Our event crews stream live from trade fairs with hand-held cameras, and the operators tire and block the aisles. We want a mobile camera broadcast robot: a remotely driven wheeled cart that carries a stabilised camera and its live transmitter through the crowd.

1. Quantity: 20 a year. It is a premium product: a steady picture and dependable running come before price.
2. Camera package: up to 3 kg, with a 1/4-20 UNC thread.
3. It must also carry our power station (288 × 185 × 194 mm, 5 kg), with its rear controls in reach, and our transmitter backpack (about 280 × 130 × 260 mm, 2.5 kg).
4. Lens height: no more than 1.7 m at its lowest, and at least 300 mm of remote rise on air, within 10 s.
5. Camera movement: pan over at least 300° at 180°/s or more, tilt 90° up and down, horizon held level.
6. Floor vibration above 15 Hz must be at least halved before it reaches the camera's support.
7. Travel: 1.3 m/s on hall floors, ramps of 1 in 12, and cable covers 20 mm high with sloping sides. It must turn round in a 3.5 m aisle.
8. Size with the camera lowered: at most 650 mm wide, 1,000 mm long and 1,900 mm high. Mass ready to run: at most 65 kg.
9. Three hours of driving and broadcasting on one charge.
10. One emergency stop, 0.6 to 1.7 m above the floor, must cut every drive, and so must loss of the control link. The stopped cart must hold on the ramp, yet staff must be able to free it and push it away.
11. Name panels readable from all round, each at least 140 × 100 mm.
12. Use is indoors and dry, at 0 to 40 °C, among the public, so wheel drives must be covered.

## Design

**A tall camera on a short cart**

The brief allows a lens at up to 1.7 m on a base of at most 650 mm; I aim for about 1.55 m. With a 3 kg camera the drawn parts come to about 62 kg, or 608 N, with the centre of mass about 225 mm ahead of the rear axle, 387 mm high with the camera lowered and 432 mm raised. The mass and those three positions are estimates to be tested. On a wheelbase of 550 mm each front wheel then carries 124 N and each rear wheel 180 N. I design the wheel supports for three times that, about 540 N.

Two driven wheels with castors would turn on the spot, but a castor swings sideways whenever the cart reverses, and that kick goes into the picture. I choose two driven rear wheels and steered front wheels. At 25° the turning radius is 550 / tan 25° = 1,180 mm, and the outer front wheel sweeps about 1.56 m, so the cart turns in 3.1 m. At 20° it would need 3.7 m and miss the aisle.

On the ramp the cart needs 51 N plus about 19 N of rolling drag. With 166 mm tyres that is 70 × 0.083 / 2 = 2.9 N m a wheel. Each side gets a 150 W motor with a 5:1 head and a 3:1 toothed belt, rated 6 N m at the wheel and 12 N m peak. At 1,040°/s the cart does 1.5 m/s. The 0.5 N m motor brake becomes 7.5 N m at the wheel, against 2.1 N m to hold on the ramp.

The belt lets the motor lie inside the frame while the wheel runs in its own hub. An 8 mm outrigger plate on three bars carries that hub. The tyre's centre is only 2 mm outside the outer bearing's centre, so the 12 mm axle sees little bending from the wheel load.

Hard starts lighten the front wheels. They lift at a push of 608 × 225 / 387 = 353 N, or 14.7 N m a wheel, and at 13.1 N m with the lift up. A limit falling from 12 to 9 N m as the lift rises is not enough: with the lift down it leaves only 14.7 / 12 = 1.2, on estimated positions. So the driver stops at 6 N m at every height, 13.1 / 6 = 2.2 times below lifting, and the limit gets its final value after weighing.

**Four wheels on an uneven floor**

A rigid frame on four wheels lifts one of them at the first cable cover. Independent front suspension would cure that with many more joints. One milled beam, rocking ±5° on a central pivot, moves each front wheel by 230 × sin 5° = 20 mm and needs only two bushes. Two springs of 19 N/mm centre it. They are fitted 9 mm short of free length and move 6.3 mm at full rock, so neither goes slack.

The kingpins stand 68 mm inboard of the tyre centres. An 80 N knock on one front wheel asks 80 × 0.068 = 5.4 N m of the steering, within the servo's rated 6 N m. A saver slips at 11 N m to protect its gears.

**Keeping the floor out of the picture**

Isolators directly under the gimbal are the obvious place. They would carry about 6 kg on a radius of 50 mm. A 6 mm sink gives 9.8 N/mm, and a rocking stiffness of 9,800 × 0.05² / 2 = 12 N m/rad. A 3 kg camera 435 mm above already topples with 13 N m/rad, so that mount falls over.

I float the whole mast instead. Four posts carry a ring at 742 mm, and sixteen loops of 4 mm stainless rope hold a plate above it. A column hangs from this plate through the ring, with a steel drum at its foot. For an 18 kg mast I expect a 6 mm sink, so the stiffness is 29 N/mm and the frequency √(9.81 / 0.006) / 2π = 6.4 Hz. On a mean radius of 154 mm the rocking stiffness is 29,400 × 0.154² / 2 = 349 N m/rad. The drum, about 500 mm below the ropes, nearly balances the lowered camera. Raising 8.6 kg by 0.32 m adds only 27 N m/rad of toppling moment. At 15 Hz the ropes should pass about 0.23 of the motion.

The drum earns its place twice: it is ballast and it houses most of the lift motor. Steel gives the mass in a 240 mm diameter that passes the ring's 316 mm bore at assembly. A collar below it meets a rubber post at 4° of sway, before the drum reaches a post.

**Lift and gimbal**

A plain screw would hold without a brake, but its sliding nut can stick and jerk on air. I use a 12 × 4 ball screw and a motor with a brake. At 60 mm/s it turns at 900 rpm. The load is about 84 N and the axis is rated 400 N, which takes 400 × 0.004 / (2π × 0.9) = 0.28 N m from a 1.2 N m motor. The nut pushes a 22 mm tube, and three 12 mm rods in ball bushings guide it. The upper bushings sit in the lid of the six-sided sign, so the sign's height also spreads the guides. A 50 N side push on the raised lens, 878 mm above those bushings, puts 86 MPa in the rods if they take all of it. It also tips the cart with 50 × 1.88 = 94 N m. The cart first leans to the beam's 5° stop, and without ballast, at 569 N and 457 mm high, only 569 × (0.23 − 0.457 × sin 5°) = 108 N m hold it on the level. So a steel plate of 206 × 190 × 12 mm, 3.7 kg, sits low at the front, under the battery, and makes that 608 × (0.23 − 0.432 × sin 5°) = 117.

Across the ramp 608 × 0.432 / 12 = 22 of it go, which leaves 95 and no reserve, so the lift stays down on ramps. A tilt sensor on the controller board sees to that: above 3° the lift can't rise, and if it is already up, the wheels hold until the driver has lowered it. At 3° sideways the raised cart keeps 608 × (0.23 − 0.432 × (sin 5° + sin 3°)) = 103 against the push's 94, before the mast's own sway. That is too close on estimated positions, so the sensor's limit or the ballast must be reset after weighing. A 20 mm cable cover under one rear wheel tilts the cart by 2.5° sideways and 1° forwards, 2.7° in all, and doesn't trip it. With the lift down the push asks 50 × 1.56 = 78 N m, against 608 × (0.23 − 0.387 × sin 5° − 0.387 / 12) = 100 across the ramp and 608 × (0.225 − 0.387 / 12) = 117 backwards when facing up it.

Three equal direct-drive motors, rated 0.45 N m, turn the camera. That torque holds 3 kg up to 15 mm off balance, and slides in the roll arm, tilt arm and camera clamp bring it well inside that. I estimate the pan inertia at 0.03 kg m², so 360°/s takes about 0.4 s. The roll motor sits low behind the camera, its axis raised 39°, and leaves the rear screen in view.

**Making twenty a year**

No mould or press tool pays at this volume. The frame, rings and plates are laser-cut 6061-T6 and the drum and ballast mild steel, with holes drilled and tapped afterwards, so most pieces stay flat. The tray and skirts are folded from 5052-H32, which bends without cracking. Hubs, motor bodies and the lift's stop spacer are turned; the beam, knuckles and gimbal arms are milled. Rims, bumpers, grip, belt guards and motor covers are printed in PA12. One short aluminium angle serves as battery chock and, twice more, as power station chock. Drive motors, belts, bearings, ropes, servo and most electronics are bought; the vehicle controller and encoder boards are made for this cart.

**Power, leads and assembly**

A 25.6 V, 15 Ah battery holds 384 Wh, or 3.2 hours at a mean of 120 W, of which rolling takes about 19 × 1.3 / 0.6 = 41 W. The power station's 288 Wh feeds about 70 W of broadcast load, conversion losses included, for 4.1 hours. The stop button breaks the contactor's coil, the servo's feed and a relay in the gimbal's supply. A key switch lifts the wheel brakes for pushing.

Camera leads hang in a free loop that pays out the lift's stroke. Gimbal power and data run through hollow shafts and covered grooves in the arms, with a slip ring at pan.

The chassis is built first, from the belly pan up, then the posts and ring. The mast is lowered through the ring and roped. The sign is left loose until the guide rods have set it, then screwed down. Gimbal and tray come last. For service, two hatches open over the electronics, and the belly pan drops with the battery and the ballast, about 11 kg in all.

**Check against the brief**

- Quantity: suits these processes. Price: not costed.
- Camera package: 3 kg on a 1/4-20 screw, met by calculation. Power station: 288 × 185 mm in a tray 344 × 233 mm inside, met, controls open to the rear. Backpack: drawn on the station's handle and tied to the rear post; its hold while driving is to be tested.
- Lens: 1,560 mm at its lowest, met. Rise: 320 mm between the stops in 5.3 s, though not on ramps, which the buyer has still to be asked about; the limit switches act a little earlier, so the 300 mm is to be measured.
- Pan: 340° at the joint, to be tested with the camera's hanging leads. Tilt −112° to +214°: met. The 360°/s and the level horizon are to be tested.
- Vibration: 0.23 calculated at 15 Hz, to be tested.
- Speed 1.5 m/s, ramp torque and 3.1 m turn: met by calculation. Cable covers: the lowest point between the wheels, the belt guard, clears the floor by 29.5 mm; the crossing is to be tested at 6 N m.
- Size: 540 mm over the wheels and about 550 with a spare lead; about 886 mm long and 910 with leads; 1,720 mm high. Met.
- Mass: about 62 kg estimated with ballast and a 3 kg camera, which leaves 3 kg for the leads and for error; to be weighed.
- Run time: 3.2 hours calculated against 3, but on an estimated mean, so not shown; to be tested. Above 384 / 3 = 128 W the cart needs a larger battery.
- Stop button: top at 772 mm, met. Cutting all drives, link loss, ramp holding and freeing the brakes for pushing are to be tested.
- Name panels: 163.6 × 120 mm on six sides, met.
- Indoor use: the gimbal has no seals, which a dry hall allows. Temperature is to be tested. Belt drives are covered.

Two weak spots I don't accept. The tray reaches 46 mm behind the rear bumper, so its bare edge would touch a wall first, or a visitor's leg: a 12 mm strip of sponge rubber covers it, and whether that is thick enough is to be tried. With its lower buffer straight on the column's foot, the lift would come down to 76 mm between rod coupling and sign, tight for a hand. A 25 mm spacer under that buffer, with the limit switch as much higher, leaves 76 + 25 = 101 mm; ISO 13854 asks 100. Tolerances and the buffer's squeeze can use up that 1 mm, so they must be added up before release and the spacer lengthened to suit.

Two others stay open. At full lock and full rock the inner tyre passes the frame by only about 4 mm. The stop pins catch the crank 2° later, so the gap there must be worked out, and the pins moved if it closes. With the camera upside down, its video converter can strike the pan motor's cover, so the gimbal controller must bar those poses. That limit isn't in the model yet, and without power it does nothing: stop pins that end the travel sooner have to be worked out too.

**Weigh it first**

The first cart goes on the scales before it drives: the torque limit and every push above rest on a mass and a centre that are still estimates.

design.py (build123d, millimetres) builds the pieces and their assembly, and ends with product, the parts list, where each made piece names the folder of its shop programs. Its other words: bodies: what moves as one, the first standing still; joins: how the copies of a body hold; joints: a tree, each at 0 in the pose drawn; stops: copies that meet at the end of a range; loops: pins that close a linkage; couples: gears, screws, belts and cables; rolls: how it runs on the floor; springs: their two ends; cables: drawn only; order: each copy with the way it comes from, and how far; show: about six seconds of the product at work; along: threaded on before the wire is fixed; yearly: how many are made in a year; spec: the ratings, loads, sizes and flows of such a product; drives: what moves each axis; tools: tool points with their payload; unit: two parts of one bought reducer or screw. Part 1 of 5:

FILE: design.py
"""Mobile camera broadcast robot: a steered cart with a floating lift column and a three-axis gimbal."""
import math
from functools import cache

from build123d import *


UP, DOWN, RIGHT, LEFT, FRONT, REAR = (0, 0, 1), (0, 0, -1), (1, 0, 0), (-1, 0, 0), (0, 1, 0), (0, -1, 0)
SIDES = {"left": -1, "right": 1}
PITCH = {2: 0.4, 2.5: 0.45, 3: 0.5, 4: 0.7, 5: 0.8, 6: 1.0, 8: 1.25}  # ISO coarse threads
CLEAR = {2: 2.4, 2.5: 2.9, 3: 3.4, 4: 4.5, 5: 5.5, 6: 6.6, 8: 9.0}
LEAD_IN, PRESS, PIN_PRESS = 0.5, 0.01, 0.02  # PRESS: an M7 seat under its bearing; PIN_PRESS: under a dowel pin


def polar(r, angle, z=0.0):
    return r * math.cos(math.radians(angle)), r * math.sin(math.radians(angle)), z


def circle_of(r, count, first=0.0, z=0.0):
    return [polar(r, first + 360 * k / count, z) for k in range(count)]


def level(points, z):
    return [(p[0], p[1], z) for p in points]


def both(*points):
    """Each point on the left, then on the right."""
    return [(side * p[0], *p[1:]) for side in (-1, 1) for p in points]


# Wheels and hubs; x is measured from the centre line
FRONT_Y, REAR_Y, AXLE_Z = 288, -262, 83
TYRE_X, TYRE_W, BEAD_W, BEAD_D, TREADS = 230, 74, 68, 112, 30
RIM_D, RIM_WALL, LIP_D, RED_T, RED_BORE, RED_R = 118, 3.5, 90, 6, 85, 49
WEB_X, WEB_T, WHEEL_BOLT_R, WHEEL_BOLTS = 241, 8, 19, 5
HUB_X, HUB_L, HUB_FLANGE, SPIGOT_D, SPIGOT_L, HUB_BOLT_R = 188, 44, 6, 34, 3, 23
B6001, B608, B6800 = (12, 28, 8), (8, 22, 7), (10, 19, 5)  # bore, outside, width
HUB_SEATS = (HUB_X - SPIGOT_L, HUB_X + HUB_L - B6001[2])
AXLE_END, AXLE_THREAD = {"front": 177, "rear": 144}, 9.5

# Frame
PLATE, DECK_T, PAN_T = 8, 6, 4
DECK_Z, DECK_X, DECK_REAR, DECK_FRONT, POD = 136, 192, -356, 215, (-144, 165)
RAIL_X, RAIL_Z, RAIL_TOP = 138, 60, DECK_Z - DECK_T  # inner face, lower and upper edge
RAIL_OUT, RAIL_MID = RAIL_X + PLATE, RAIL_X + PLATE / 2
RAIL_ENDS = (DECK_REAR - 3, DECK_FRONT + 3)
CROSS_Y = (DECK_REAR + PLATE / 2, DECK_FRONT - PLATE / 2)
CROSS_SCREW_Z, PAN_FRONT, NOSE_FRONT = (78, 112), 150, 382
TONGUE, HATCH_T = (107, 205), 3  # the pan drops with the battery on its tongue
HATCHES = {"computer": (-285, 110, 70), "drivers": (-85, 250, 80)}  # y, length, width
DECK_SCREW_Y, PAN_SCREW_Y, NOSE_SCREW_Y = (-335, -215, -100, 70, 190), (-335, -215, -60, 125), (162, 192)
SKIRT_T, SKIRT_Z, SKIRT_TAB = 2, 90, 21
SKIRT_SCREW_Y, SKIRT_SCREW_Z = (POD[0] + 17, POD[1] - 17), (110,)
SKIRT_X, SKIRT_Y = (RAIL_OUT + SKIRT_T / 2, DECK_X - 2 - SKIRT_T / 2), (POD[0] + 2 + SKIRT_T / 2, POD[1] - 2 - SKIRT_T / 2)
SKIRT_PATH = [(SKIRT_X[0], SKIRT_Y[0] + SKIRT_TAB), *[(SKIRT_X[i], SKIRT_Y[j], 1.5 * SKIRT_T) for i, j in ((0, 0), (1, 0), (1, 1), (0, 1))], (SKIRT_X[0], SKIRT_Y[1] - SKIRT_TAB)]
BUMPER_Z, BUMPER_H, BUMPER_WALL = 78, 68, 3
BUMPER_PLAN = [(88, 0, 2), (148, 18, 3), (148, 32, 3), (102, 45, 8)]
BUMPER_SCREWS = both((45, 92), (45, 120))  # x, z
SENSOR_SCREWS = both((16, 69))  # x, z
BRACE_X, BRACE_W, BRACE_BAR, BRACE_SCREW_Y = 72, 28, 26, (180, 200)  # ties the bumper's top to the deck, over the front axle
MOUNT_Y, MOUNT_SCREW_X = NOSE_FRONT - PLATE / 2, (32, 52)

# Belt drive: HTD 5M, 15 wide, 400 long
BIG_TEETH, SMALL_TEETH, BELT_PITCH, BELT_W = 60, 20, 5, 15
MOTOR_Y, MOTOR_Z, MOTOR_BOLT_R, PULLEY_X, PULLEY_W = -168.2, 95, 23.5, 152, 21
BARS, BAR_D = [(-322, 116), (-322, 72), (-205, 92)], 12  # y, z
OUTRIGGER_X, KEY_X, KEY_L, MOTOR_KEY_L = HUB_X - PLATE, 166, 20, 16
PULLEY_MID, PULLEY_END = PULLEY_X + PULLEY_W / 2, PULLEY_X + PULLEY_W + 6
MOTOR_BOLTS = [(MOTOR_Y + y, MOTOR_Z + z) for y, z, _ in circle_of(MOTOR_BOLT_R, 4, 45)]
GUARD_X, GUARD_R, GUARD_SCREWS = 149.5, 51.5, [(-198, 77), (-200, 110)]

# Front axle; y is measured from the axle
KINGPIN_X, BEAM_H, BEAM_HUB, BEAM_END_R, ROCK = 162, 28, (76, 50), 13, 5  # one rocking beam carries both wishbones
WISHBONE = [(90, -32, 5), (140, 0, 5), (90, 32, 5)]  # the opening between a wishbone's legs
COIL, COIL_SEAT = (3, 22, 6, 58), 10  # wire, outside, active coils, free length: 19 N/mm
BEAM_Z, BEAM_TOP = AXLE_Z - BEAM_H / 2, AXLE_Z + BEAM_H / 2
EAR_GAP, EAR_X, KNUCKLE_W, KNUCKLE_Z, KNUCKLE_TOP = 30.2, 148, 46, 54.9, 107.8
LINK_T, ARM_L, ARM_LEAN, CRANK_X, STEER = 5, 50, 7, 13, 25
LINK_TOP, ROD_BALL, ROD_PIN_HOLE = KNUCKLE_TOP + LINK_T, 9, 6.2
ROD_Z, ROD_L = LINK_TOP + ROD_BALL / 2, KINGPIN_X - ARM_LEAN - CRANK_X
ARM_SCREWS = [(-8, -15), (-8, 15)]  # from the kingpin
CRANK_R, SAVER_D, SAVER_BOLT_R, STEER_STOP, STEER_PIN = 24, 32, 19.5, 27, (8, 32, 16)  # the stop pins: across, long, deep
SERVO_X, SERVO_W, SERVO_SCREWS = (-16, 49), 30, [(x, y) for x in (-21, 54) for y in (-9, 9)]
BLOCK_T, BLOCK_Y, BLOCK_SCREW_X, TRUNNION_D, PAD_X = 15, BEAM_HUB[1] + 1.2, 22, 16, 64
TRUNNION_L, TRUNNION_SEAT, BLOCK_DOWEL, BLOCK_DOWEL_X, DOWEL_CLEAR = 30, 12, (4, 12), 10, 4.3
SERVO_LEAD, SERVO_OUTLET = 4, (36, BEAM_Z - 3)  # the lead's size, and x and z where it leaves the servo
CLIP_AT, CLIP_BASE, CLIP_L, CLIP_WALL = (54, FRONT_Y - 64), 12, 6, 1
CLIP_H = SERVO_LEAD + 2 * CLIP_WALL
TIGHT = 0.04  # of pressed pins and bronze bushes

# Tray, with the power station on it
TRAY_Z, TRAY_T, TRAY_X, TRAY_Y, TRAY_H, TRAY_LIP, TRAY_GAP = 200, 3, 175, (-447, -208), 103, 19, 110
TRAY_SIDE, TRAY_FRONT, PANEL_T, PANEL_FRONT, TRAY_SPACER_D, TRAY_BUFFER = 30, 60, 5, -192, 16, 12
TRAY_FEET, PANEL_SCREW_Y, PANEL_SCREW_Z = both((110, -228), (110, -335)), (-430, -330, -228), 21
STATION, STATION_AT, STATION_BODY = (288, 185, 194), (-22, -345, TRAY_Z + TRAY_T), 157
STATION_LAMP = (-79, 1.5 - STATION[1] / 2, 122)
CORNER_LEG, CORNER_T, CORNER_Z, CORNER_HOLE, CORNER_SCREW_Z = 20, 2, (34, 102), 14, (48, 88)  # angles that tie the panels to the rear wall

# Posts, ring and isolators
POST_R, POST_D, POST_WALL, POSTS, TUBE_PLAY = 190, 25, 2, 4, 0.25  # TUBE_PLAY: of a drawn tube in its seat
SOCKET_D, SOCKET_H, SOCKET_FLANGE, SOCKET_FLOOR, SOCKET_SCREW, SOCKET_GRUB = 38, 26, 6, 4, 25, 17
RING_D, RING_BORE, RING_TOP, RING_T = 424, 316, 742, 6
POST_Z, RING_Z = DECK_Z + SOCKET_FLOOR, RING_TOP - RING_T
POST_L = RING_Z - SOCKET_FLOOR - POST_Z
ISOLATORS, LOWER_R, UPPER_R, ROPE_D, ROPE_SQUEEZE = 8, 170, 138, 4, 0.3
ROPE_BLOCK, ROPE_HOLES, BLOCK_SCREW, ROPE_CLAMP_T, ROPE_SCREW_Z = (12, 36, 32), (11, 28), 10, 5, (16, 23)
ROPE_X = ROPE_BLOCK[0] / 2 + ROPE_SQUEEZE - ROPE_D / 2  # the rope stands proud of its groove, and the clamp squeezes it
ROPE_WAY = 4.4  # the rope is threaded through it, and lies on its floor
ROPE_WAY_X = ROPE_X + (ROPE_WAY - ROPE_D) / 2
STAGE_D, STAGE_Z, STAGE_T = 320, 834, 6
STAGE_TOP = STAGE_Z + STAGE_T
ROPE_RISE = STAGE_Z - RING_TOP - sum(ROPE_HOLES)
ROPE_SPAN = math.hypot(LOWER_R - UPPER_R, ROPE_RISE)
SWAY, SWAY_Z = 4, (RING_TOP + STAGE_Z) / 2

# Drum and lift column
DRUM_D, DRUM_TOP, DRUM_LID, DRUM_FLOOR, DRUM_H, DRUM_WALL = 240, 325, 6, 4, 70, 2
DRUM_Z = DRUM_TOP - DRUM_LID - DRUM_H
DRUM_SPACERS = circle_of(DRUM_D / 2 - DRUM_WALL - BAR_D / 2 - 0.3, 4, 45)
SNUBBER, COLLAR_D, COLLAR_SPACERS = (40, 50), 166, circle_of(74, 4, 45)  # a collar under the drum swings round a rubber post
COLLAR_Z = DRUM_Z - DRUM_FLOOR - DRUM_H - DECK_T
COLLAR_BORE = (SNUBBER[0] + 2 * (SWAY_Z - COLLAR_Z) * math.sin(math.radians(SWAY))) / math.cos(math.radians(SWAY))
NEMA23 = both((23.57, 23.57), (23.57, -23.57))  # NEMA 23 flange: 47.14 square, pilot 38.1
COLUMN, COLUMN_WALL, FOOT_FLANGE, FOOT_H, HEAD_H = 50, 3, 10, 55, 30
PLUG, COLUMN_Z = COLUMN - 2 * COLUMN_WALL - 0.4, DRUM_TOP + FOOT_FLANGE
FOOT_SEATS, PLUG_SCREW, PLUG_SCREW_Z = (36, 48), 14, (DRUM_TOP + 25, STAGE_Z - 23)
FOOT_BORE, BEARING_FLANGE = 26, (25, 1.5)  # F608ZZ bearings
COUPLER_Z, COUPLER_GRUBS = DRUM_TOP + 1, {8: DRUM_TOP + 5, 6.35: DRUM_TOP + 22}  # bore, and its set screw
HEAD_SCREWS = both((15, 15), (15, -15))
COVER, COVER_Z, COVER_SCREW_Z = (44, 22, 2), (345, 830), (445, 590, 690, 755)
NUT_Z, NUT_FLANGE, NUT_BOLT_R, CARRIER_D, CARRIER_SEAT, SCREW_TOP, LEAD = 419, 8, 16, 42, 27, 800, 4  # SFU1204 nut
PISTON_D, PISTON_WALL, PISTON_TOP, LIFT, BUFFER_T, STOP_RISE = 22, 2, 1102, (-5, 315), 5, 25  # STOP_RISE: a spacer under the lower buffer keeps room for a hand
PISTON_Z = NUT_Z + NUT_FLANGE + CARRIER_SEAT + 3
GUIDE_R, GUIDE_D, GUIDE_L, GUIDE_SEAT, BUSHING_SCREW, BUSHING_SEAT = 56, 12, 625, 4, 16, 21.02  # LMH12UU bushings: body 21, holes 32 apart
GUIDE_ANGLES = (90, 210, 330)

# Sign and cage
SIGN_SIDE, SIGN_H, SIGN_TOP, SIGN_T, SIGN_EDGE, LID_T, CORNER_SCREW = 170, 120, 982, 3, 3, 4, 13
SIGN_FLAT, LID_Z = SIGN_SIDE * math.cos(math.radians(30)), SIGN_TOP - LID_T
PILLARS = circle_of(100, 3, 30)
CAGE_D, CAGE_Z, CAGE_T, GRIP_RING_D, GRIP_RING_Z, CAGE_ROD_D = 134, 1118, 12, 102, 1216, 8
CAGE_TOP, CAGE_RODS = CAGE_Z + CAGE_T, circle_of(43, 4, -30)
GRIP_GRUBS = (15, 195)  # angles of the screws that steady the grip
COUPLING_D, COUPLING_Z, COUPLING_H, COUPLING_FLOOR = 40, 1088, 20, 8  # a hand has 101 between coupling and sign when the lift is down

# Gimbal. A motor's z runs from its cap to its output face.
GRIP_D, GRIP_TOP, PAN_Z, SHELL = 42, 1257, 1304, 2.5
GRIP_SHOULDER, GRIP_SPIGOT, SLEEVE_D = 1231, (38, 36), 47  # the head's sleeve stands on the grip's shoulder, round a long spigot
GRIP_ROWS = [(0, -20, 20, -20, 20, 2.2), (10, -21, 21, -21, 21, 2.1), (45, -20, 20, -20.5, 20.5, 2.2), (74, -21, 21, -21, 21, 2), (86, -21, 21, -21, 21, 2), (94, -21, 21, -21, 21, 2), (GRIP_SHOULDER - CAGE_TOP, -21, 21, -21, 21, 2)]
HEAD_FIXINGS = [(angle, GRIP_SHOULDER + z) for z in (6, 30) for angle in (90, 210, 330)]
HEAD_ROWS = [(0, -22, 22, -23, 23, 2.3), (12, -25, 25, -31, 26, 3), (26, -27, 27, -42, 28, 3.5), (38, -28, 28, -49, 28, 3.5), (47, -28, 28, -48, 28, 3.2)]
MOTOR_D, MOTOR_L, CAP_T, CAP_SPIGOT, CAVITY_D, CAP_SCREW_R, ARM_SCREW = 54, 41, 5, 1.5, 38, 23, 11
BASE_TOP, MOTOR_SEATS, TUBE_D, STATOR, STATOR_Z = 18, (14, 29), 24, (43, 14), 20
BELL_Z, BELL_BORE, BELL_TOP, BELL_SEAT, BELL_SCREW, SHAFT_HEAD, SHAFT_BORE, PILOT_L, TENON = 18.6, 49, 2, 11, 9, 12.5, 6, 2, 9
REBATE, TOOTH, TOOTH_Z, STOP_PIN, STOP_Z = (48.4, 13.5), 8, 14, (2.5, 8), 15.5  # a tooth on the bell runs round the base, up to a pin
SHAFT_FLANGE, WINDING_LEAD = (30, 4), (0, 16.5)  # the arm's screws clamp the bell on the flange
ENCODER_D, ENCODER_BORE, ENCODER_Z, ENCODER_SCREWS, BOARD_T = 36, 8, 6.8, both((14.5, 0)), 1.6
ARM_T, ARM_W, ARM_EDGE, ARM_OVER, GROOVE, GROOVE_DEPTH, STRIP, STRIP_T = 14, 28, 1.5, 19, 8, 8, 10, 1.5
HOLLOW_DEPTH, SOLID_END = 24, {"pan": 20, "roll": 20, "tilt": 38}
SLIDE, SLIDE_LAND, LEAD_SLOT, ROLL_TAIL, CRADLE_END = {"roll": (-15, 15), "tilt": (-18, 35)}, 11, 9, 60, -88  # these arms slide on their bells to balance a camera
TEE, TEE_FROM, WIRE = (20, 6, 21), 46, 1.1  # the junction in an arm's hollow, from its far motor
ARM_HEAD_D, ARM_BORE, PILOT_D, COVER_SCREW, GRIP_BORE, GRIP_FLOOR = 7.5, 4, BELL_SEAT + 0.1, 9, 26, 18
ARM_SCREWS_AT, BELL_SCREWS_AT = [(0, -ARM_SCREW), (0, ARM_SCREW)], [(0, -BELL_SCREW), (0, BELL_SCREW)]
BOARD_LEAD, BOARD_LEAD_HOLE, LEAD_HOLE = (9.25, -9.25, 0), 5, 3.2
CONSOLE = Pos(0, -41.5, 24) * Rot(125, 0, 0)
FOCUS_AT, PORT_AT, RADIO = (-29, 0, 27), (29, 0, 27), ((-46, -28.5), (-15, 15), 38)
RADIO_LEAD = ((-20, 8, 36), (-37, 8, PAN_Z - GRIP_TOP))
TILT_Y, TILT_Z, ROLL_RISE, ROLL_BACK, TILT_X = 10, 1545, 39, 176, 122
ROLL_AXIS = (0, *polar(1, ROLL_RISE)[:2])
TRAVEL, BELL_TURN = {"pan": (-170, 170), "roll": (-95, 240), "tilt": (-112, 214)}, {"pan": 0, "roll": 0, "tilt": ROLL_RISE}
STOP_ANGLES = {"roll": [252.5], "tilt": [265.2, 274.8]}  # pan turns on a slip ring
ROLL_REACH, ARM_Z = ROLL_BACK - MOTOR_L, PAN_Z + MOTOR_L
CRADLE_X, CRADLE_Z, CAMERA_X, CAMERA_Z = TILT_X - MOTOR_L, 1458, -34, 1485  # the camera stands where it balances
CLAMP, CLAMP_SLOT, CLAMP_SCREW, QUICK_PLATE = (60, 46, 23), 9, 20, (40, 90, 13)
SENSOR_ROOM, PLATE_RECESS, CLAMP_TRAVEL, DOVETAIL = 8, 8, 16, 76  # the clamp and the plate slide to balance a camera
FLANK = 1 / math.tan(math.radians(DOVETAIL))
CATCH_GROOVE, CATCH_X, CATCH_LIFT = (48, 4), 16.5, 4  # a sprung pin runs in a closed groove in the plate, and keeps it in the clamp
LENS_MOUNT, MOUNT_WALL = 46, 10  # bayonet
CAMERA, CAMERA_BACK, LENS_Z, LENS_D, HEIGHT = (88, 44, 143), -32, 1565, 76, 1725

# Electrics in the tub: centre x, y, length, width, height, grams, what is bought
MODULES = {
    "Wheel driver": (-55, -85, 120, 80, 28, 380, "dual brushless servo driver 24 V 2 x 20 A with brake outputs and brake release input, CAN"),
    "Lift driver": (80, -95, 76, 56, 22, 200, "closed-loop stepper driver 24 V 5 A with brake output, CAN"),
    "Contactor": (-75, 0, 40, 35, 32, 130, "DC contactor 50 A, coil 12 V 2 W"),
    "Junction block": (0, 2, 56, 24, 20, 50, "junction block with six keyed sockets for the stop circuit, 12 V 5 A and CAN"),
    "Converter": (55, -25, 50, 36, 20, 110, "DC-DC converter 24 V to 12 V 6 A, fused"),
    "Computer": (-72, -305, 95, 65, 28, 240, "fanless computer 12 V 10 W with Ethernet and CAN"),
    "Network switch": (72, -305, 90, 60, 22, 190, "five-port Ethernet switch 12 V 3 W"),
    "Radio receiver": (100, -235, 40, 26, 14, 25, "radio-control receiver 2.4 GHz 5 V with aerial socket"),
}
BATTERY, BATTERY_Y, STRAP_W, STRAP_T, STRAP_FOOT = (210, 165, 62), 122.5, 30, 2, 22
STRAP_X, STRAP_Z = BATTERY[0] / 2 + 0.1 + STRAP_T / 2, (STRAP_T / 2, BATTERY[2] + 2 + STRAP_T / 2)
STRAP_PATH = [(-STRAP_X - STRAP_FOOT, STRAP_Z[0]), *[(side * STRAP_X, STRAP_Z[k], 1.5 * STRAP_T) for side, k in ((-1, 0), (-1, 1), (1, 1), (1, 0))], (STRAP_X + STRAP_FOOT, STRAP_Z[0])]
STRAP_SCREWS = both((BATTERY[0] / 2 + 15, BATTERY_Y - 20))
CHOCK, CHOCK_Y = (100, 20, 2), BATTERY_Y - BATTERY[1] / 2
CHOCK_SCREWS = both((38, CHOCK_Y - 12))
BALLAST_W, BALLAST_Y, BALLAST_T, BALLAST_SCREWS = 206, (12, 202), 12, both((90, 28), (90, 186))  # under the belly pan
CONTROLLER, CONTROLLER_AT, CONTROLLER_HOLES = (110, 56), (-20, -236, RAIL_Z + 8), both((50, 23), (50, -23))
HEADERS = {"supply": (28, 20), "stop": (12, 20), "coil": (-4, 20), "servo": (-20, 20), "front sensor": (-36, 20), "computer": (-36, -20), "rear sensor": (6, -20), "network": (30, -20), "receiver": (46, 0)}
POWER_AT, GLANDS = (-122, 28), {"network": (-166, -40), "lift": (-124, -12), "stop": (166, 62), "gimbal": (166, 88)}
CHARGE_AT, RELEASE_AT, AERIAL_AT, FUSE_AT, FUSE_BOX = (168, -60), (168, -90), (170, -120), (120, 0), (26, 40, 22)  # on the deck
STOP_AT, EYE_AT = polar(188, 67.5)[:2], (118, 150)  # on and under the ring, between the isolators
POST_LEADS, TIE_Z = {"stop": (5, 90), "gimbal": (4, 65), "eye": (3, 45)}, (270, 470, 650)  # size, and angle round the right post
PACK_ROWS = [(0, -92, 118, -312, -232, 3), (12, -104, 132, -324, -216, 3.5), (35, -112, 130, -326, -211, 3.5), (75, -122, 96, -314, -208, 4), (125, -138, 64, -298, -206, 4), (183, -150, 53, -278, -205, 4), (228, -148, 49, -258, -205, 4), (250, -138, 44, -240, -206, 3.5), (258, -120, 30, -228, -210, 3)]
PACK_Z, PACK_PANEL = STATION_AT[2] + STATION[2], 4
PACK_FLAP, PACK_POUCH = [(-138, 216, 10), (22, 232, 10), (42, 86, 14), (-102, 86, 14)], [(-92, 15, 10), (104, 15, 10), (92, 64, 14), (-96, 74, 14)]
PACK_PIPING = [(-110, 141, 30), (-3, 156, 30), (17, 226, 6), (-138, 208, 6)]  # round the window
TRANSMITTER_X = (-90, 16)
PACK_PORTS = {"video": (FRONT, (-35, -219, 150), 18), "camera power": (FRONT, (-50, -219, 150), 18),  # way out, socket, distance to the outside
              "supply": (RIGHT, (TRANSMITTER_X[1], -240, 50), 106), "network": (LEFT, (TRANSMITTER_X[0], -232, 159), 58)}


# Sketches and features that many pieces share
def outline(corners):
    """A face through corners (x, y) or (x, y, radius)."""
    edges, ends = [], []
    for k, corner in enumerate(corners):
        at, r = Vector(*corner[:2]), corner[2] if len(corner) > 2 else 0
        back, ahead = [(Vector(*corners[j % len(corners)][:2]) - at).normalized() for j in (k - 1, k + 1)]
        run = r / math.tan(math.radians(back.get_angle(ahead)) / 2)
        ends.append((at + back * run, at + ahead * run, -back))
    for (a, b, way), (c, _, _) in zip(ends, ends[1:] + ends[:1]):
        if (a - b).length > 1e-6:
            edges.append(Edge.make_tangent_arc(a, way, b))
        if (b - c).length > 1e-6:
            edges.append(Edge.make_line(b, c))
    face = Face(Wire(edges))
    return face if face.normal_at().Z > 0 else -face


def symmetric(half):
    return outline(half + [(-p[0], *p[1:]) for p in half[::-1]])


def hull(circles):
    """The face round circles (x, y, radius), given anticlockwise."""
    runs = []
    for (x0, y0, r0), (x1, y1, r1) in zip(circles, circles[1:] + circles[:1]):
        turn = math.degrees(math.atan2(y1 - y0, x1 - x0) - math.acos((r0 - r1) / math.hypot(x1 - x0, y1 - y0)))
        runs.append((Vector(x0, y0) + Vector(polar(r0, turn)), Vector(x1, y1) + Vector(polar(r1, turn))))
    return Face(Wire([e for (a, b), (c, _) in zip(runs, runs[1:] + runs[:1]) for e in (Edge.make_line(a, b), Edge.make_tangent_arc(b, b - a, c))]))


def band(path, width, end_r):
    """A strip of that width along a centre line of corners (x, y, radius)."""
    flanks = []
    for side in (1, -1):
        flank = []
        for k, corner in enumerate(path):
            at = Vector(*corner[:2])
            ways = [(Vector(*path[j + 1][:2]) - Vector(*path[j][:2])).normalized() for j in (k - 1, k) if 0 <= j < len(path) - 1]
            normal = Vector(-(ways[0] + ways[-1]).Y, (ways[0] + ways[-1]).X).normalized()
            point = at + normal * (side * width / 2 / normal.dot(Vector(-ways[0].Y, ways[0].X)))
            flank.append((point.X, point.Y, corner[2] - side * math.copysign(width / 2, ways[0].cross(ways[1]).Z) if len(ways) == 2 else end_r))
        flanks += flank[::side]
    return outline(flanks)


def oval(z, x0, x1, y0, y1, fullness, wall=0.0):
    """A section at height z: fullness 2 is an ellipse, 6 nearly square."""
    swell = lambda v: math.copysign(abs(v) ** (2 / fullness), v)
    points = [((x0 + x1) / 2 + ((x1 - x0) / 2 - wall) * swell(c), (y0 + y1) / 2 + ((y1 - y0) / 2 - wall) * swell(s), z) for c, s, _ in circle_of(1, 24, 7.5)]
    return Face(Wire([Edge.make_spline([Vector(p) for p in points], periodic=True, parameters=list(range(25)))]))


def turned(*profile):
    """Revolves (diameter, z) corners about Z; a third number chamfers that corner."""
    points = []
    for k, corner in enumerate(profile):
        here = Vector(corner[0] / 2, corner[1])
        near = [Vector(profile[j % len(profile)][0] / 2, profile[j % len(profile)][1]) for j in (k - 1, k + 1)]
        points += [here + (n - here).normalized() * corner[2] for n in near] if len(corner) > 2 else [here]
    revolve(Plane.XZ * outline([(p.X, p.Y) for p in points]), Axis.Z)


def toward(way, points):
    """Places at the points, with their z along way."""
    return [Plane(Vector(p), x_dir=(0, 1, 0) if abs(way[0]) > 0.999 else None, z_dir=way).location for p in points]


def rod(way, points, d, length, mode=Mode.ADD):
    with Locations(*toward(way, points)):
        Cylinder(d / 2, length, align=(Align.CENTER, Align.CENTER, Align.MIN), mode=mode)


def drill(way, mouths, d, depth):
    """Holes from mouths on a face that looks along way."""
    rod(tuple(-v for v in way), mouths, d, depth, Mode.SUBTRACT)


def tap(way, mouths, d, depth):
    """Blind tapped holes; the tap drill goes two pitches further."""
    drill(way, mouths, d, depth)
    drill(way, mouths, round(d - PITCH[d], 2), depth + 2 * PITCH[d])


def countersink(way, mouths, d, depth):
    """Clearance holes for ISO 10642 heads."""
    drill(way, mouths, CLEAR[d], depth)
    with Locations(*toward(way, mouths)):
        Cone(CLEAR[d] / 2, 1.12 * d, 1.12 * d - CLEAR[d] / 2, align=(Align.CENTER, Align.CENTER, Align.MAX), mode=Mode.SUBTRACT)


def lead_in(way, mouths, d, size=LEAD_IN):
    """Chamfers the mouths of bores."""
    with Locations(*toward(way, mouths)):
        Cone(d / 2, d / 2 + size, size, align=(Align.CENTER, Align.CENTER, Align.MAX), mode=Mode.SUBTRACT)


def block(x, y, z, r=0.0, mode=Mode.ADD):
    """A block between the given pairs of faces, its upright edges rounded."""
    extrude(Pos(0, 0, z[0]) * outline([(x[0], y[0], r), (x[1], y[0], r), (x[1], y[1], r), (x[0], y[1], r)]), z[1] - z[0], dir=UP, mode=mode)


def across(size):
    return -size / 2, size / 2


def spread(places, points):
    """Where the points of a piece lie at each of its places."""
    return [tuple((at * Pos(*p)).position) for at in places for p in points]


SOCKET_PLACES = [Rot(0, 0, 360 * k / POSTS) * Pos(POST_R, 0, 0) for k in range(POSTS)]
SOCKET_HOLES = [(0, -SOCKET_SCREW, 0), (0, SOCKET_SCREW, 0)]
STATIONS = [Rot(0, 0, 360 * k / ISOLATORS) for k in range(ISOLATORS)]
GUIDES = [Rot(0, 0, angle) * Pos(GUIDE_R, 0, 0) for angle in GUIDE_ANGLES]
BUSHING_HOLES = [(0, -BUSHING_SCREW, 0), (0, BUSHING_SCREW, 0)]
HUB_BOLTS = circle_of(HUB_BOLT_R, 4, 45)
DECK_SCREWS = both(*[(RAIL_MID, y) for y in DECK_SCREW_Y])
PAN_SCREWS = both(*[(RAIL_MID, y) for y in PAN_SCREW_Y])
NOSE_SCREWS = both(*[(RAIL_MID, y) for y in NOSE_SCREW_Y], (50, CROSS_Y[1]), *[(x, MOUNT_Y) for x in MOUNT_SCREW_X])
PIVOT_SCREWS = both(*[(BLOCK_SCREW_X, FRONT_Y + way * (BLOCK_Y + BLOCK_T / 2)) for way in (-1, 1)])
MODULE_SCREWS = [(x + way * (length / 2 + 6), y) for x, y, length, *_ in MODULES.values() for way in (-1, 1)]
STANDOFFS = [(CONTROLLER_AT[0] + x, CONTROLLER_AT[1] + y) for x, y in CONTROLLER_HOLES]
HATCH_HOLES = {name: both((length / 2 + 6, y)) for name, (y, length, _) in HATCHES.items()}
BRACE_SCREWS, BRACE_TIP_SCREWS = both(*[(BRACE_X, y) for y in BRACE_SCREW_Y]), both(*[(x, MOUNT_Y) for x in MOUNT_SCREW_X])
PIVOT_DOWELS = both(*[(BLOCK_DOWEL_X, FRONT_Y + way * (BLOCK_Y + BLOCK_T / 2)) for way in (-1, 1)])
FUSE_SCREWS = [(FUSE_AT[0], FUSE_AT[1] + way * (FUSE_BOX[1] / 2 + 7)) for way in (-1, 1)]
CHOCK_HOLES = [(x, y - CHOCK_Y, 0) for x, y in CHOCK_SCREWS]
STATION_CHOCKS = [Pos(STATION_AT[0], STATION_AT[1] + STATION[1] / 2 + 0.5, 0) * Rot(0, 0, 180), Pos(STATION_AT[0] + STATION[0] / 2 + 0.5, STATION_AT[1], 0) * Rot(0, 0, 90)]
PANEL_SCREWS = [(y, PANEL_SCREW_Z) for y in PANEL_SCREW_Y] + [(TRAY_Y[0] + TRAY_T + CORNER_HOLE, z) for z in CORNER_SCREW_Z]
REAR_WALL_SCREWS = both(*[(TRAY_X - CORNER_HOLE, TRAY_Y[0], z) for z in CORNER_SCREW_Z])
CRANK_LEAN = math.degrees(math.atan2(-ARM_L, CRANK_X) + math.acos((CRANK_R - 8) / math.hypot(CRANK_X, ARM_L)))  # the way that the crank's flank looks
STEER_PINS = both(spread([Rot(0, 0, CRANK_LEAN + STEER_STOP)], [(CRANK_R + STEER_PIN[0] / 2, -42, 0)])[0][:2])
EYE_LEAD, GROMMET_HOLE = (166, 112), 8
EYE_SCREWS = [(EYE_AT[0] + way * 20, EYE_AT[1]) for way in (-1, 1)]
DRUM_LEAD = (0, -40)  # way of the limit switches' lead


# Chassis
def make_deck():
    with BuildPart() as deck:
        bulge = POST_R + SOCKET_D / 2 + 3
        extrude(symmetric([(RAIL_OUT, DECK_REAR, 3), (RAIL_OUT, POD[0], 4), (DECK_X, POD[0], 4), (DECK_X, -52, 20), (bulge, -30, 20), (bulge, 30, 20), (DECK_X, 52, 20), (DECK_X, POD[1], 4), (RAIL_OUT, POD[1] + 22, 6), (RAIL_OUT, DECK_FRONT, 3)]), DECK_T)
        drill(UP, level(DECK_SCREWS, DECK_T), CLEAR[4], DECK_T)
        drill(UP, level(TRAY_FEET, DECK_T), CLEAR[5], DECK_T)
        drill(UP, level(FUSE_SCREWS, DECK_T), 4, DECK_T)
        drill(UP, level(BRACE_SCREWS, DECK_T), 5, DECK_T)
        countersink(DOWN, spread(SOCKET_PLACES, SOCKET_HOLES), 5, DECK_T)
        for at, d in ((POWER_AT, 16.2), (CHARGE_AT, 16.2), (RELEASE_AT, 16.2), (AERIAL_AT, 16.2), ((0, 0), CLEAR[8]), (EYE_LEAD, GROMMET_HOLE), *[(at, 12) for at in GLANDS.values()]):
            drill(UP, level([at], DECK_T), d, DECK_T)
        with BuildSketch():  # over the computer and the drivers, and for the fuses
            for y, length, width in HATCHES.values():
                with Locations((0, y)):
                    RectangleRounded(length, width, 10)
            with Locations(FUSE_AT):
                RectangleRounded(FUSE_BOX[0] + 0.6, FUSE_BOX[1] + 0.6, 2)
        extrude(amount=DECK_T, mode=Mode.SUBTRACT)
        drill(DOWN, level(sum(HATCH_HOLES.values(), []), 0), 4, DECK_T)
    return deck.part


def make_hatch_cover(name):
    with BuildPart() as cover:
        y, length, width = HATCHES[name]
        block(across(length + 24), (y - width / 2 - 6, y + width / 2 + 6), (0, HATCH_T), 8)
        drill(DOWN, level(HATCH_HOLES[name], 0), CLEAR[4], HATCH_T)
    return cover.part


def make_rail():
    with BuildPart() as rail:
        block(across(PLATE), RAIL_ENDS, (RAIL_Z, RAIL_TOP))
        face = PLATE / 2
        with BuildSketch(Plane.YZ):
            with Locations((MOTOR_Y, MOTOR_Z)):
                SlotCenterToCenter(4, 24.5)  # the motor slides to tension the belt
                with Locations(*circle_of(MOTOR_BOLT_R, 4, 45)):
                    SlotCenterToCenter(4, 6)
            with Locations((REAR_Y, AXLE_Z)):
                Circle(14)
            with Locations(*[(y, MOTOR_Z) for y in (-50, 85)]):
                RectangleRounded(100, 36, 12)
        extrude(amount=face, both=True, mode=Mode.SUBTRACT)
        drill(RIGHT, [(face, y, z) for y, z in BARS], CLEAR[5], PLATE)
        drill(RIGHT, [(face, y, z) for y in CROSS_Y for z in CROSS_SCREW_Z], CLEAR[4], PLATE)
        drill(RIGHT, [(face, y, z) for y in SKIRT_SCREW_Y for z in SKIRT_SCREW_Z], 4, PLATE)
        tap(UP, [(0, y, RAIL_TOP) for y in DECK_SCREW_Y], 4, 10)
        tap(DOWN, [(0, y, RAIL_Z) for y in PAN_SCREW_Y + NOSE_SCREW_Y], 4, 10)
    return rail.part


def end_plate(half_width, top=RAIL_TOP):
    block(across(2 * half_width), across(PLATE), (RAIL_Z, top))


def bumper_holes():
    drill(FRONT, [(x, PLATE / 2, z) for x, z in BUMPER_SCREWS], CLEAR[4], PLATE)
    drill(FRONT, [(x, PLATE / 2, z) for x, z in SENSOR_SCREWS], 3, PLATE)
    drill(FRONT, [(0, PLATE / 2, SENSOR_SCREWS[0][1] + 2)], 8, PLATE)


def make_cross_member(rear):
    with BuildPart() as member:
        end_plate(RAIL_X)
        for way in (LEFT, RIGHT):
            tap(way, [(way[0] * RAIL_X, 0, z) for z in CROSS_SCREW_Z], 4, 10)
        if rear:
            bumper_holes()
        else:
            tap(DOWN, both((50, 0, RAIL_Z)), 4, 10)
            drill(FRONT, both((118, PLATE / 2, MOTOR_Z)), 16, PLATE)
    return member.part


def make_bumper_mount():
    with BuildPart() as mount:
        end_plate(60, DECK_Z)
        bumper_holes()
        for way, z in ((DOWN, RAIL_Z), (UP, DECK_Z)):
            tap(way, both(*[(x, 0, z) for x in MOUNT_SCREW_X]), 4, 10)
    return mount.part


def make_nose_brace():
    with BuildPart() as brace:
        inner, outer, rear = BRACE_X - BRACE_W / 2, BRACE_X + BRACE_W / 2, BRACE_SCREW_Y[0] - 12
        extrude(symmetric([(inner, NOSE_FRONT - BRACE_BAR, 20), (inner, rear, 6), (outer, rear, 6), (outer, NOSE_FRONT - 0.5, 10)]), DECK_T)
        drill(UP, level(BRACE_SCREWS, DECK_T), CLEAR[5], DECK_T)
        drill(UP, level(BRACE_TIP_SCREWS, DECK_T), CLEAR[4], DECK_T)
        drill(UP, both((BRACE_X, FRONT_Y, DECK_T)), CLEAR[8], DECK_T)
    return brace.part


def make_belly_pan():
    with BuildPart() as pan:
        extrude(symmetric([(RAIL_OUT + 3, DECK_REAR, 3), (RAIL_OUT + 3, PAN_FRONT - 0.6, 3), (TONGUE[0], PAN_FRONT - 0.6, 3), (*TONGUE, 3)]), PAN_T)
        drill(UP, level(PAN_SCREWS, PAN_T), CLEAR[4], PAN_T)
        drill(UP, level(MODULE_SCREWS + STRAP_SCREWS + CHOCK_SCREWS + BALLAST_SCREWS, PAN_T), 4, PAN_T)
        drill(UP, level(STANDOFFS, PAN_T), 3, PAN_T)
        with BuildSketch():
            with Locations(*[(x, MOTOR_Y) for x in range(-100, 101, 25)]):
                SlotOverall(44, 6, rotation=90)  # vents under the motors
        extrude(amount=PAN_T, mode=Mode.SUBTRACT)
    return pan.part


def make_ballast_plate():
    with BuildPart() as plate:
        block(across(BALLAST_W), BALLAST_Y, (0, BALLAST_T), 6)
        countersink(DOWN, level(BALLAST_SCREWS, 0), 4, BALLAST_T)
    return plate.part


def make_nose_plate():
    with BuildPart() as nose:
        extrude(symmetric([(TONGUE[0] + 1, TONGUE[1] + 0.6, 3), (TONGUE[0] + 1, PAN_FRONT, 3), (RAIL_OUT + 3, PAN_FRONT, 3), (RAIL_OUT + 3, 222, 6), (74, 266, 20), (74, NOSE_FRONT + 3, 6)]), DECK_T)
        drill(UP, level(NOSE_SCREWS, DECK_T), CLEAR[4], DECK_T)
        drill(UP, level(PIVOT_SCREWS, DECK_T), CLEAR[5], DECK_T)
        drill(UP, level(PIVOT_DOWELS[:2], DECK_T), BLOCK_DOWEL[0], DECK_T)
        drill(UP, level(PIVOT_DOWELS[2:], DECK_T), DOWEL_CLEAR, DECK_T)  # a block's left dowel places it, and the right one only clocks it
        block((SERVO_X[0] - 6, SERVO_X[1] + 6), (FRONT_Y - 20, FRONT_Y + 20), (0, DECK_T), 6, Mode.SUBTRACT)
    return nose.part


def make_skirt():
    with BuildPart() as skirt:
        extrude(Pos(0, 0, SKIRT_Z) * band(SKIRT_PATH, SKIRT_T, 0), RAIL_TOP - 0.5 - SKIRT_Z, dir=UP)
        drill(RIGHT, [(RAIL_OUT + SKIRT_T, y, z) for y in SKIRT_SCREW_Y for z in SKIRT_SCREW_Z], CLEAR[4], SKIRT_T)
        drill(RIGHT, [(DECK_X - 2, y, z) for y in SKIRT_SCREW_Y for z in SKIRT_SCREW_Z], 6, SKIRT_T)  # for the key
    return skirt.part


def make_bumper():
    with BuildPart() as bumper:
        extrude(symmetric(BUMPER_PLAN), BUMPER_H)
        fillet(bumper.faces().sort_by(Axis.Z)[-1].edges(), 1.5)
        room = [(86, BUMPER_WALL, 2), (145, 20.5, 2), (145, 29.5, 2), (101.5, 42, 5)]
        extrude(symmetric(room), BUMPER_H - BUMPER_WALL, mode=Mode.SUBTRACT)
        for x in (-80, 0, 80):
            block((x - 1.25, x + 1.25), (1, 44), (4, BUMPER_H - 1))  # ribs
        bosses = [(x, 0, z - BUMPER_Z) for x, z in BUMPER_SCREWS]
        rod(FRONT, bosses, 11, 14)
        drill(REAR, bosses, 5, 10)
    return bumper.part


def make_battery_strap():
    with BuildPart() as strap:
        extrude(Plane.XZ * band(STRAP_PATH, STRAP_T, 0), STRAP_W / 2, both=True)
        drill(UP, [(p[0], 0, STRAP_T) for p in STRAP_SCREWS], CLEAR[4], STRAP_T)
    return strap.part


def make_battery_chock():
    with BuildPart() as chock:
        length, leg, wall = CHOCK
        block(across(length), (-leg, 0), (0, leg))
        block(across(length), (-leg, -wall), (wall, leg), mode=Mode.SUBTRACT)
        drill(UP, level(CHOCK_HOLES, wall), CLEAR[4], wall)
    return chock.part


def make_controller_board():
    with BuildPart() as board:
        block(across(CONTROLLER[0]), across(CONTROLLER[1]), (0, BOARD_T))
        drill(UP, level(CONTROLLER_HOLES, BOARD_T), 3.2, BOARD_T)
    return board.part


def make_spacer(length, d=BAR_D, thread=5, depth=12):
    with BuildPart() as spacer:
        rod(UP, [(0, 0, 0)], d, length)
        tap(DOWN, [(0, 0, 0)], thread, depth)
        tap(UP, [(0, 0, length)], thread, depth)
    return spacer.part


def make_outrigger_plate():
    with BuildPart() as plate:
        extrude(Plane.YZ * hull([(*BARS[0], 10), (*BARS[1], 10), (REAR_Y, AXLE_Z, 33), *[(*at, 9) for at in GUARD_SCREWS], (REAR_Y, AXLE_Z + 12, 36)]), PLATE / 2, both=True)
        face = PLATE / 2
        drill(RIGHT, [(face, REAR_Y, AXLE_Z)], SPIGOT_D + 0.2, PLATE)
        drill(RIGHT, [(face, REAR_Y + y, AXLE_Z + z) for y, z, _ in HUB_BOLTS], 4, PLATE)
        drill(RIGHT, [(face, y, z) for y, z in BARS], CLEAR[5], PLATE)
        drill(RIGHT, [(face, y, z) for y, z in GUARD_SCREWS], 3.2, PLATE)
    return plate.part


def make_belt_guard(side):
    with BuildPart() as guard:
        out, back, face = (side, 0, 0), (-side, 0, 0), side * OUTRIGGER_X
        for wall, end, mode in ((2, 0, Mode.ADD), (0, 3, Mode.SUBTRACT)):
            plan = hull([(REAR_Y, AXLE_Z, GUARD_R + wall), (*MOTOR_BOLTS[3], 5.5 + wall), (*MOTOR_BOLTS[0], 5.5 + wall)])
            extrude(Plane.YZ.offset(side * GUARD_X) * plan, OUTRIGGER_X - GUARD_X - end, dir=out, mode=mode)
        rod(back, [(face, y, z) for y, z in GUARD_SCREWS], 7, 12)
        drill(out, [(face, y, z) for y, z in GUARD_SCREWS], 2.3, 10)
        drill(out, [(face, y, z) for y, z in MOTOR_BOLTS], 7, 3)  # for the key that tensions the belt
        drill(out, [(face, REAR_Y, AXLE_Z)], SPIGOT_D + 1, 3)
        drill(out, [(face, *BARS[2])], BAR_D + 1, 3)
    return guard.part


# Hubs and wheels; z runs outward along the axle, from the centre line
def make_bearing_carrier():
    with BuildPart() as carrier:
        (inner, outer), seat, width, flange = HUB_SEATS, B6001[1] - PRESS, B6001[2], HUB_X + HUB_FLANGE
        turned((seat, inner, LEAD_IN), (SPIGOT_D - 0.05, inner, LEAD_IN), (SPIGOT_D - 0.05, HUB_X), (56, HUB_X, LEAD_IN), (56, flange, LEAD_IN), (36, flange), (36, outer + width, LEAD_IN),
               (seat, outer + width, LEAD_IN), (seat, outer), (25, outer), (25, inner + width), (seat, inner + width))
        drill(UP, level(HUB_BOLTS, flange), CLEAR[4], HUB_FLANGE)
    return carrier.part


def make_bearing_spacer(shaft, start, end, wall=2):
    with BuildPart() as spacer:
        bore, d = shaft + 0.2, shaft + 2 * wall
        turned((bore, start, 0.3), (d, start, 0.3), (d, end, 0.3), (bore, end, 0.3))
    return spacer.part


def make_axle(end):  # M12 x 1 for the nut
    with BuildPart() as axle:
        shoulder, tip = HUB_X + HUB_L, AXLE_END[end]
        turned((0, tip), (12, tip, 0.8), (12, shoulder), (16.5, shoulder), (16.5, shoulder + 2), (50, shoulder + 2, LEAD_IN), (50, WEB_X, LEAD_IN), (20, WEB_X), (20, WEB_X + 5, LEAD_IN), (0, WEB_X + 5))
        drill(UP, circle_of(WHEEL_BOLT_R, WHEEL_BOLTS, 0, WEB_X), 4, WEB_X - shoulder - 2)
        if end == "rear":  # DIN 6885 keyseat, 4 x 2.5
            with BuildSketch(Plane.YZ.offset(3.5)):
                with Locations((0, KEY_X)):
                    SlotOverall(KEY_L, 4, rotation=90)
            extrude(amount=3, mode=Mode.SUBTRACT)
    return axle.part


def make_rim():
    with BuildPart() as rim:
        inner, outer, bore = TYRE_X - BEAD_W / 2, TYRE_X + BEAD_W / 2, BEAD_D - 2 * RIM_WALL
        turned((bore, inner - 3, 1), (RIM_D, inner - 3), (RIM_D, inner), (BEAD_D, inner), (BEAD_D, outer, 1), (LIP_D, outer), (LIP_D, outer - 4), (bore, outer - 4))
        rod(UP, [(0, 0, WEB_X)], 54, WEB_T)
        with BuildSketch(Plane.XY.offset(WEB_X)):
            with PolarLocations(38, WHEEL_BOLTS):
                Rectangle(30, 15)
        extrude(amount=WEB_T)
        drill(UP, [(0, 0, WEB_X + WEB_T)], 20.3, WEB_T)
        drill(UP, circle_of(WHEEL_BOLT_R, WHEEL_BOLTS, 0, WEB_X + WEB_T), CLEAR[4], WEB_T)
        drill(UP, circle_of(RED_R, WHEEL_BOLTS, 36, outer), CLEAR[3], 4)
    return rim.part


def make_wheel_washer():  # spreads the screws' load on the nylon
    with BuildPart() as washer:
        rod(UP, [(0, 0, 0)], 50, 2)
        drill(DOWN, [(0, 0, 0)], 21, 2)
        drill(DOWN, circle_of(WHEEL_BOLT_R, WHEEL_BOLTS), CLEAR[4], 2)
    return washer.part


def make_bead_ring():
    with BuildPart() as ring:
        seat = TYRE_X + BEAD_W / 2
        turned((RED_BORE, seat - 3, 0.3), (LIP_D - 0.4, seat - 3, LEAD_IN), (LIP_D - 0.4, seat), (RIM_D, seat, LEAD_IN), (RIM_D, seat + RED_T, 2), (RED_BORE, seat + RED_T, 3))
        drill(UP, circle_of(RED_R, WHEEL_BOLTS, 36, seat + RED_T), 3, RED_T)
    return ring.part


# Front axle
def make_beam():
    with BuildPart() as beam:
        x, y = BEAM_HUB
        half = [(x, -y, 20), (KINGPIN_X - 18, -BEAM_END_R, 20), (KINGPIN_X + BEAM_END_R, -BEAM_END_R, BEAM_END_R), (KINGPIN_X + BEAM_END_R, BEAM_END_R, BEAM_END_R), (KINGPIN_X - 18, BEAM_END_R, 20), (x, y, 20)]
        extrude(symmetric(half), BEAM_H)
        block((SERVO_X[0] - 0.5, SERVO_X[1] + 0.5), across(SERVO_W + 1), (0, BEAM_H), 4.5, Mode.SUBTRACT)
        for side in SIDES.values():
            extrude(outline([(side * u, v, r) for u, v, r in WISHBONE]), BEAM_H, mode=Mode.SUBTRACT)
        drill(UP, both((BRACE_X, 0, BEAM_H)), COIL[1] + 1, COIL_SEAT)
        drill(UP, both((KINGPIN_X, 0, BEAM_H)), 12, BEAM_H)
        drill(UP, level(STEER_PINS, BEAM_H), STEER_PIN[0] - PIN_PRESS, STEER_PIN[2])
        tap(UP, level(SERVO_SCREWS, BEAM_H), 4, 10)
        for way in (FRONT, REAR):
            drill(way, [(0, way[1] * y, BEAM_H / 2)], TRUNNION_D + 2, y)
    return beam.part


def make_coil_spring():
    wire, outside = COIL[:2]
    return make_ring(outside - 2 * wire, outside, 0, DECK_Z - BEAM_TOP + COIL_SEAT)


def make_pivot_block():
    with BuildPart() as pivot:
        extrude(Plane.XZ * symmetric([(30, RAIL_Z), (30, RAIL_Z + 18, 4), (12, AXLE_Z + 15, 10)]), BLOCK_T / 2, both=True)
        mouth = [(0, BLOCK_T / 2, AXLE_Z)]
        drill(FRONT, mouth, TRUNNION_D - TIGHT, TRUNNION_SEAT)
        drill(FRONT, mouth, 9, BLOCK_T)  # for driving the pin out
        lead_in(FRONT, mouth, TRUNNION_D - TIGHT)
        tap(DOWN, both((BLOCK_SCREW_X, 0, RAIL_Z)), 5, 12)
        drill(DOWN, both((BLOCK_DOWEL_X, 0, RAIL_Z)), BLOCK_DOWEL[0] - PIN_PRESS, BLOCK_DOWEL[1] - 4)
    return pivot.part

def make_knuckle():
    with BuildPart() as knuckle:
        with BuildSketch(Plane.YZ.offset(EAR_X)):
            with Locations((0, (KNUCKLE_Z + KNUCKLE_TOP) / 2)):
                RectangleRounded(KNUCKLE_W, KNUCKLE_TOP - KNUCKLE_Z, 2)
        extrude(amount=HUB_X - EAR_X)
        block((EAR_X, OUTRIGGER_X), across(KNUCKLE_W), (AXLE_Z - EAR_GAP / 2, AXLE_Z + EAR_GAP / 2), mode=Mode.SUBTRACT)
        drill(RIGHT, [(HUB_X, 0, AXLE_Z)], SPIGOT_D, SPIGOT_L + 0.5)
        drill(RIGHT, [(HUB_X, 0, AXLE_Z)], 26, PLATE)
        tap(RIGHT, [(HUB_X, y, AXLE_Z + z) for y, z, _ in HUB_BOLTS], 4, 8)
        drill(UP, [(KINGPIN_X, 0, KNUCKLE_TOP)], 10, 12)
        drill(DOWN, [(KINGPIN_X, 0, KNUCKLE_Z)], 8, 14)
        drill(UP, [(KINGPIN_X + x, y, KNUCKLE_TOP) for x, y in ARM_SCREWS], 4, 12)
    return knuckle.part


def make_steering_arm():
    with BuildPart() as arm:
        extrude(hull([(-ARM_LEAN, -ARM_L, 8), (0, 0, 12), (*ARM_SCREWS[1], 7)]), LINK_T)
        drill(UP, [(0, 0, LINK_T)], 10.2, LINK_T)
        drill(UP, level(ARM_SCREWS, LINK_T), CLEAR[4], LINK_T)
        drill(UP, [(-ARM_LEAN, -ARM_L, LINK_T)], ROD_PIN_HOLE, LINK_T)
    return arm.part


def make_steering_crank():
    with BuildPart() as crank:
        extrude(hull([(-CRANK_X, -ARM_L, 8), (CRANK_X, -ARM_L, 8), (0, 0, CRANK_R)]), LINK_T)
        drill(UP, [(0, 0, LINK_T)], 27, LINK_T)
        drill(UP, circle_of(SAVER_BOLT_R, 4, 0, LINK_T), 3, LINK_T)
        drill(UP, both((CRANK_X, -ARM_L, LINK_T)), ROD_PIN_HOLE, LINK_T)
    return crank.part


# Tray
def make_tray():
    with BuildPart() as tray:
        t, r, (rear, front) = TRAY_T, 1.5 * TRAY_T, TRAY_Y
        side, inset = TRAY_X - t / 2, 2 * t + 2
        lengthwise = band([(rear + t / 2, TRAY_H), (rear + t / 2, t / 2, r), (front - t / 2, t / 2, r), (front - t / 2, TRAY_FRONT)], t, 0)
        extrude(Plane.YZ * lengthwise, TRAY_X - inset, both=True)
        crosswise = band([(-side, TRAY_SIDE), (-side, t / 2, r), (side, t / 2, r), (side, TRAY_SIDE)], t, 0)
        extrude(Plane.XZ.offset(-(front - inset)) * crosswise, front - rear - 2 * inset, dir=REAR)
        extrude(Plane.XZ.offset(-rear) * symmetric([(TRAY_GAP, TRAY_LIP, 4), (TRAY_GAP, TRAY_H)]), t, dir=FRONT, mode=Mode.SUBTRACT)
        drill(UP, level(TRAY_FEET, t), CLEAR[5], t)
        drill(UP, level(spread(STATION_CHOCKS, CHOCK_HOLES), t), CLEAR[4], t)
        drill(REAR, REAR_WALL_SCREWS, CLEAR[4], t)
        for way in (LEFT, RIGHT):
            drill(way, [(way[0] * TRAY_X, y, PANEL_SCREW_Z) for y in PANEL_SCREW_Y], CLEAR[4], t)
    return tray.part


def make_side_panel():
    with BuildPart() as panel:
        extrude(Plane.YZ * outline([(TRAY_Y[0], 0, 2), (PANEL_FRONT, 0, 2), (PANEL_FRONT, TRAY_H + 2, 2), (TRAY_Y[0], TRAY_H + 2, 2)]), PANEL_T / 2, both=True)
        drill(RIGHT, [(PANEL_T / 2, y, z) for y, z in PANEL_SCREWS], CLEAR[4], PANEL_T)
    return panel.part


def make_tray_corner():
    with BuildPart() as corner:
        block((0, CORNER_LEG), (0, CORNER_LEG), CORNER_Z)
        block((CORNER_T, CORNER_LEG), (CORNER_T, CORNER_LEG), CORNER_Z, mode=Mode.SUBTRACT)
        drill(REAR, [(CORNER_HOLE, 0, z) for z in CORNER_SCREW_Z], CLEAR[4], CORNER_T)
        drill(LEFT, [(0, CORNER_HOLE, z) for z in CORNER_SCREW_Z], CLEAR[4], CORNER_T)
    return corner.part


# Posts, ring and isolators
def make_post_socket():
    with BuildPart() as socket:
        extrude(hull([(0, -SOCKET_SCREW, 8), (0, 0, SOCKET_D / 2 + 1), (0, SOCKET_SCREW, 8), (0, 0, SOCKET_D / 2 + 1)]), SOCKET_FLANGE)
        rod(UP, [(0, 0, 0)], SOCKET_D, SOCKET_H)
        drill(UP, [(0, 0, SOCKET_H)], POST_D + TUBE_PLAY, SOCKET_H - SOCKET_FLOOR)
        lead_in(UP, [(0, 0, SOCKET_H)], POST_D + TUBE_PLAY, 1)
        drill(UP, level(SOCKET_HOLES, SOCKET_FLANGE), 5, SOCKET_FLANGE)
        drill(RIGHT, [(SOCKET_D / 2, 0, SOCKET_GRUB)], 6, 9)
    return socket.part


def make_tube(d, wall, length):
    with BuildPart() as tube:
        rod(UP, [(0, 0, 0)], d, length)
        drill(DOWN, [(0, 0, 0)], d - 2 * wall, length)
    return tube.part
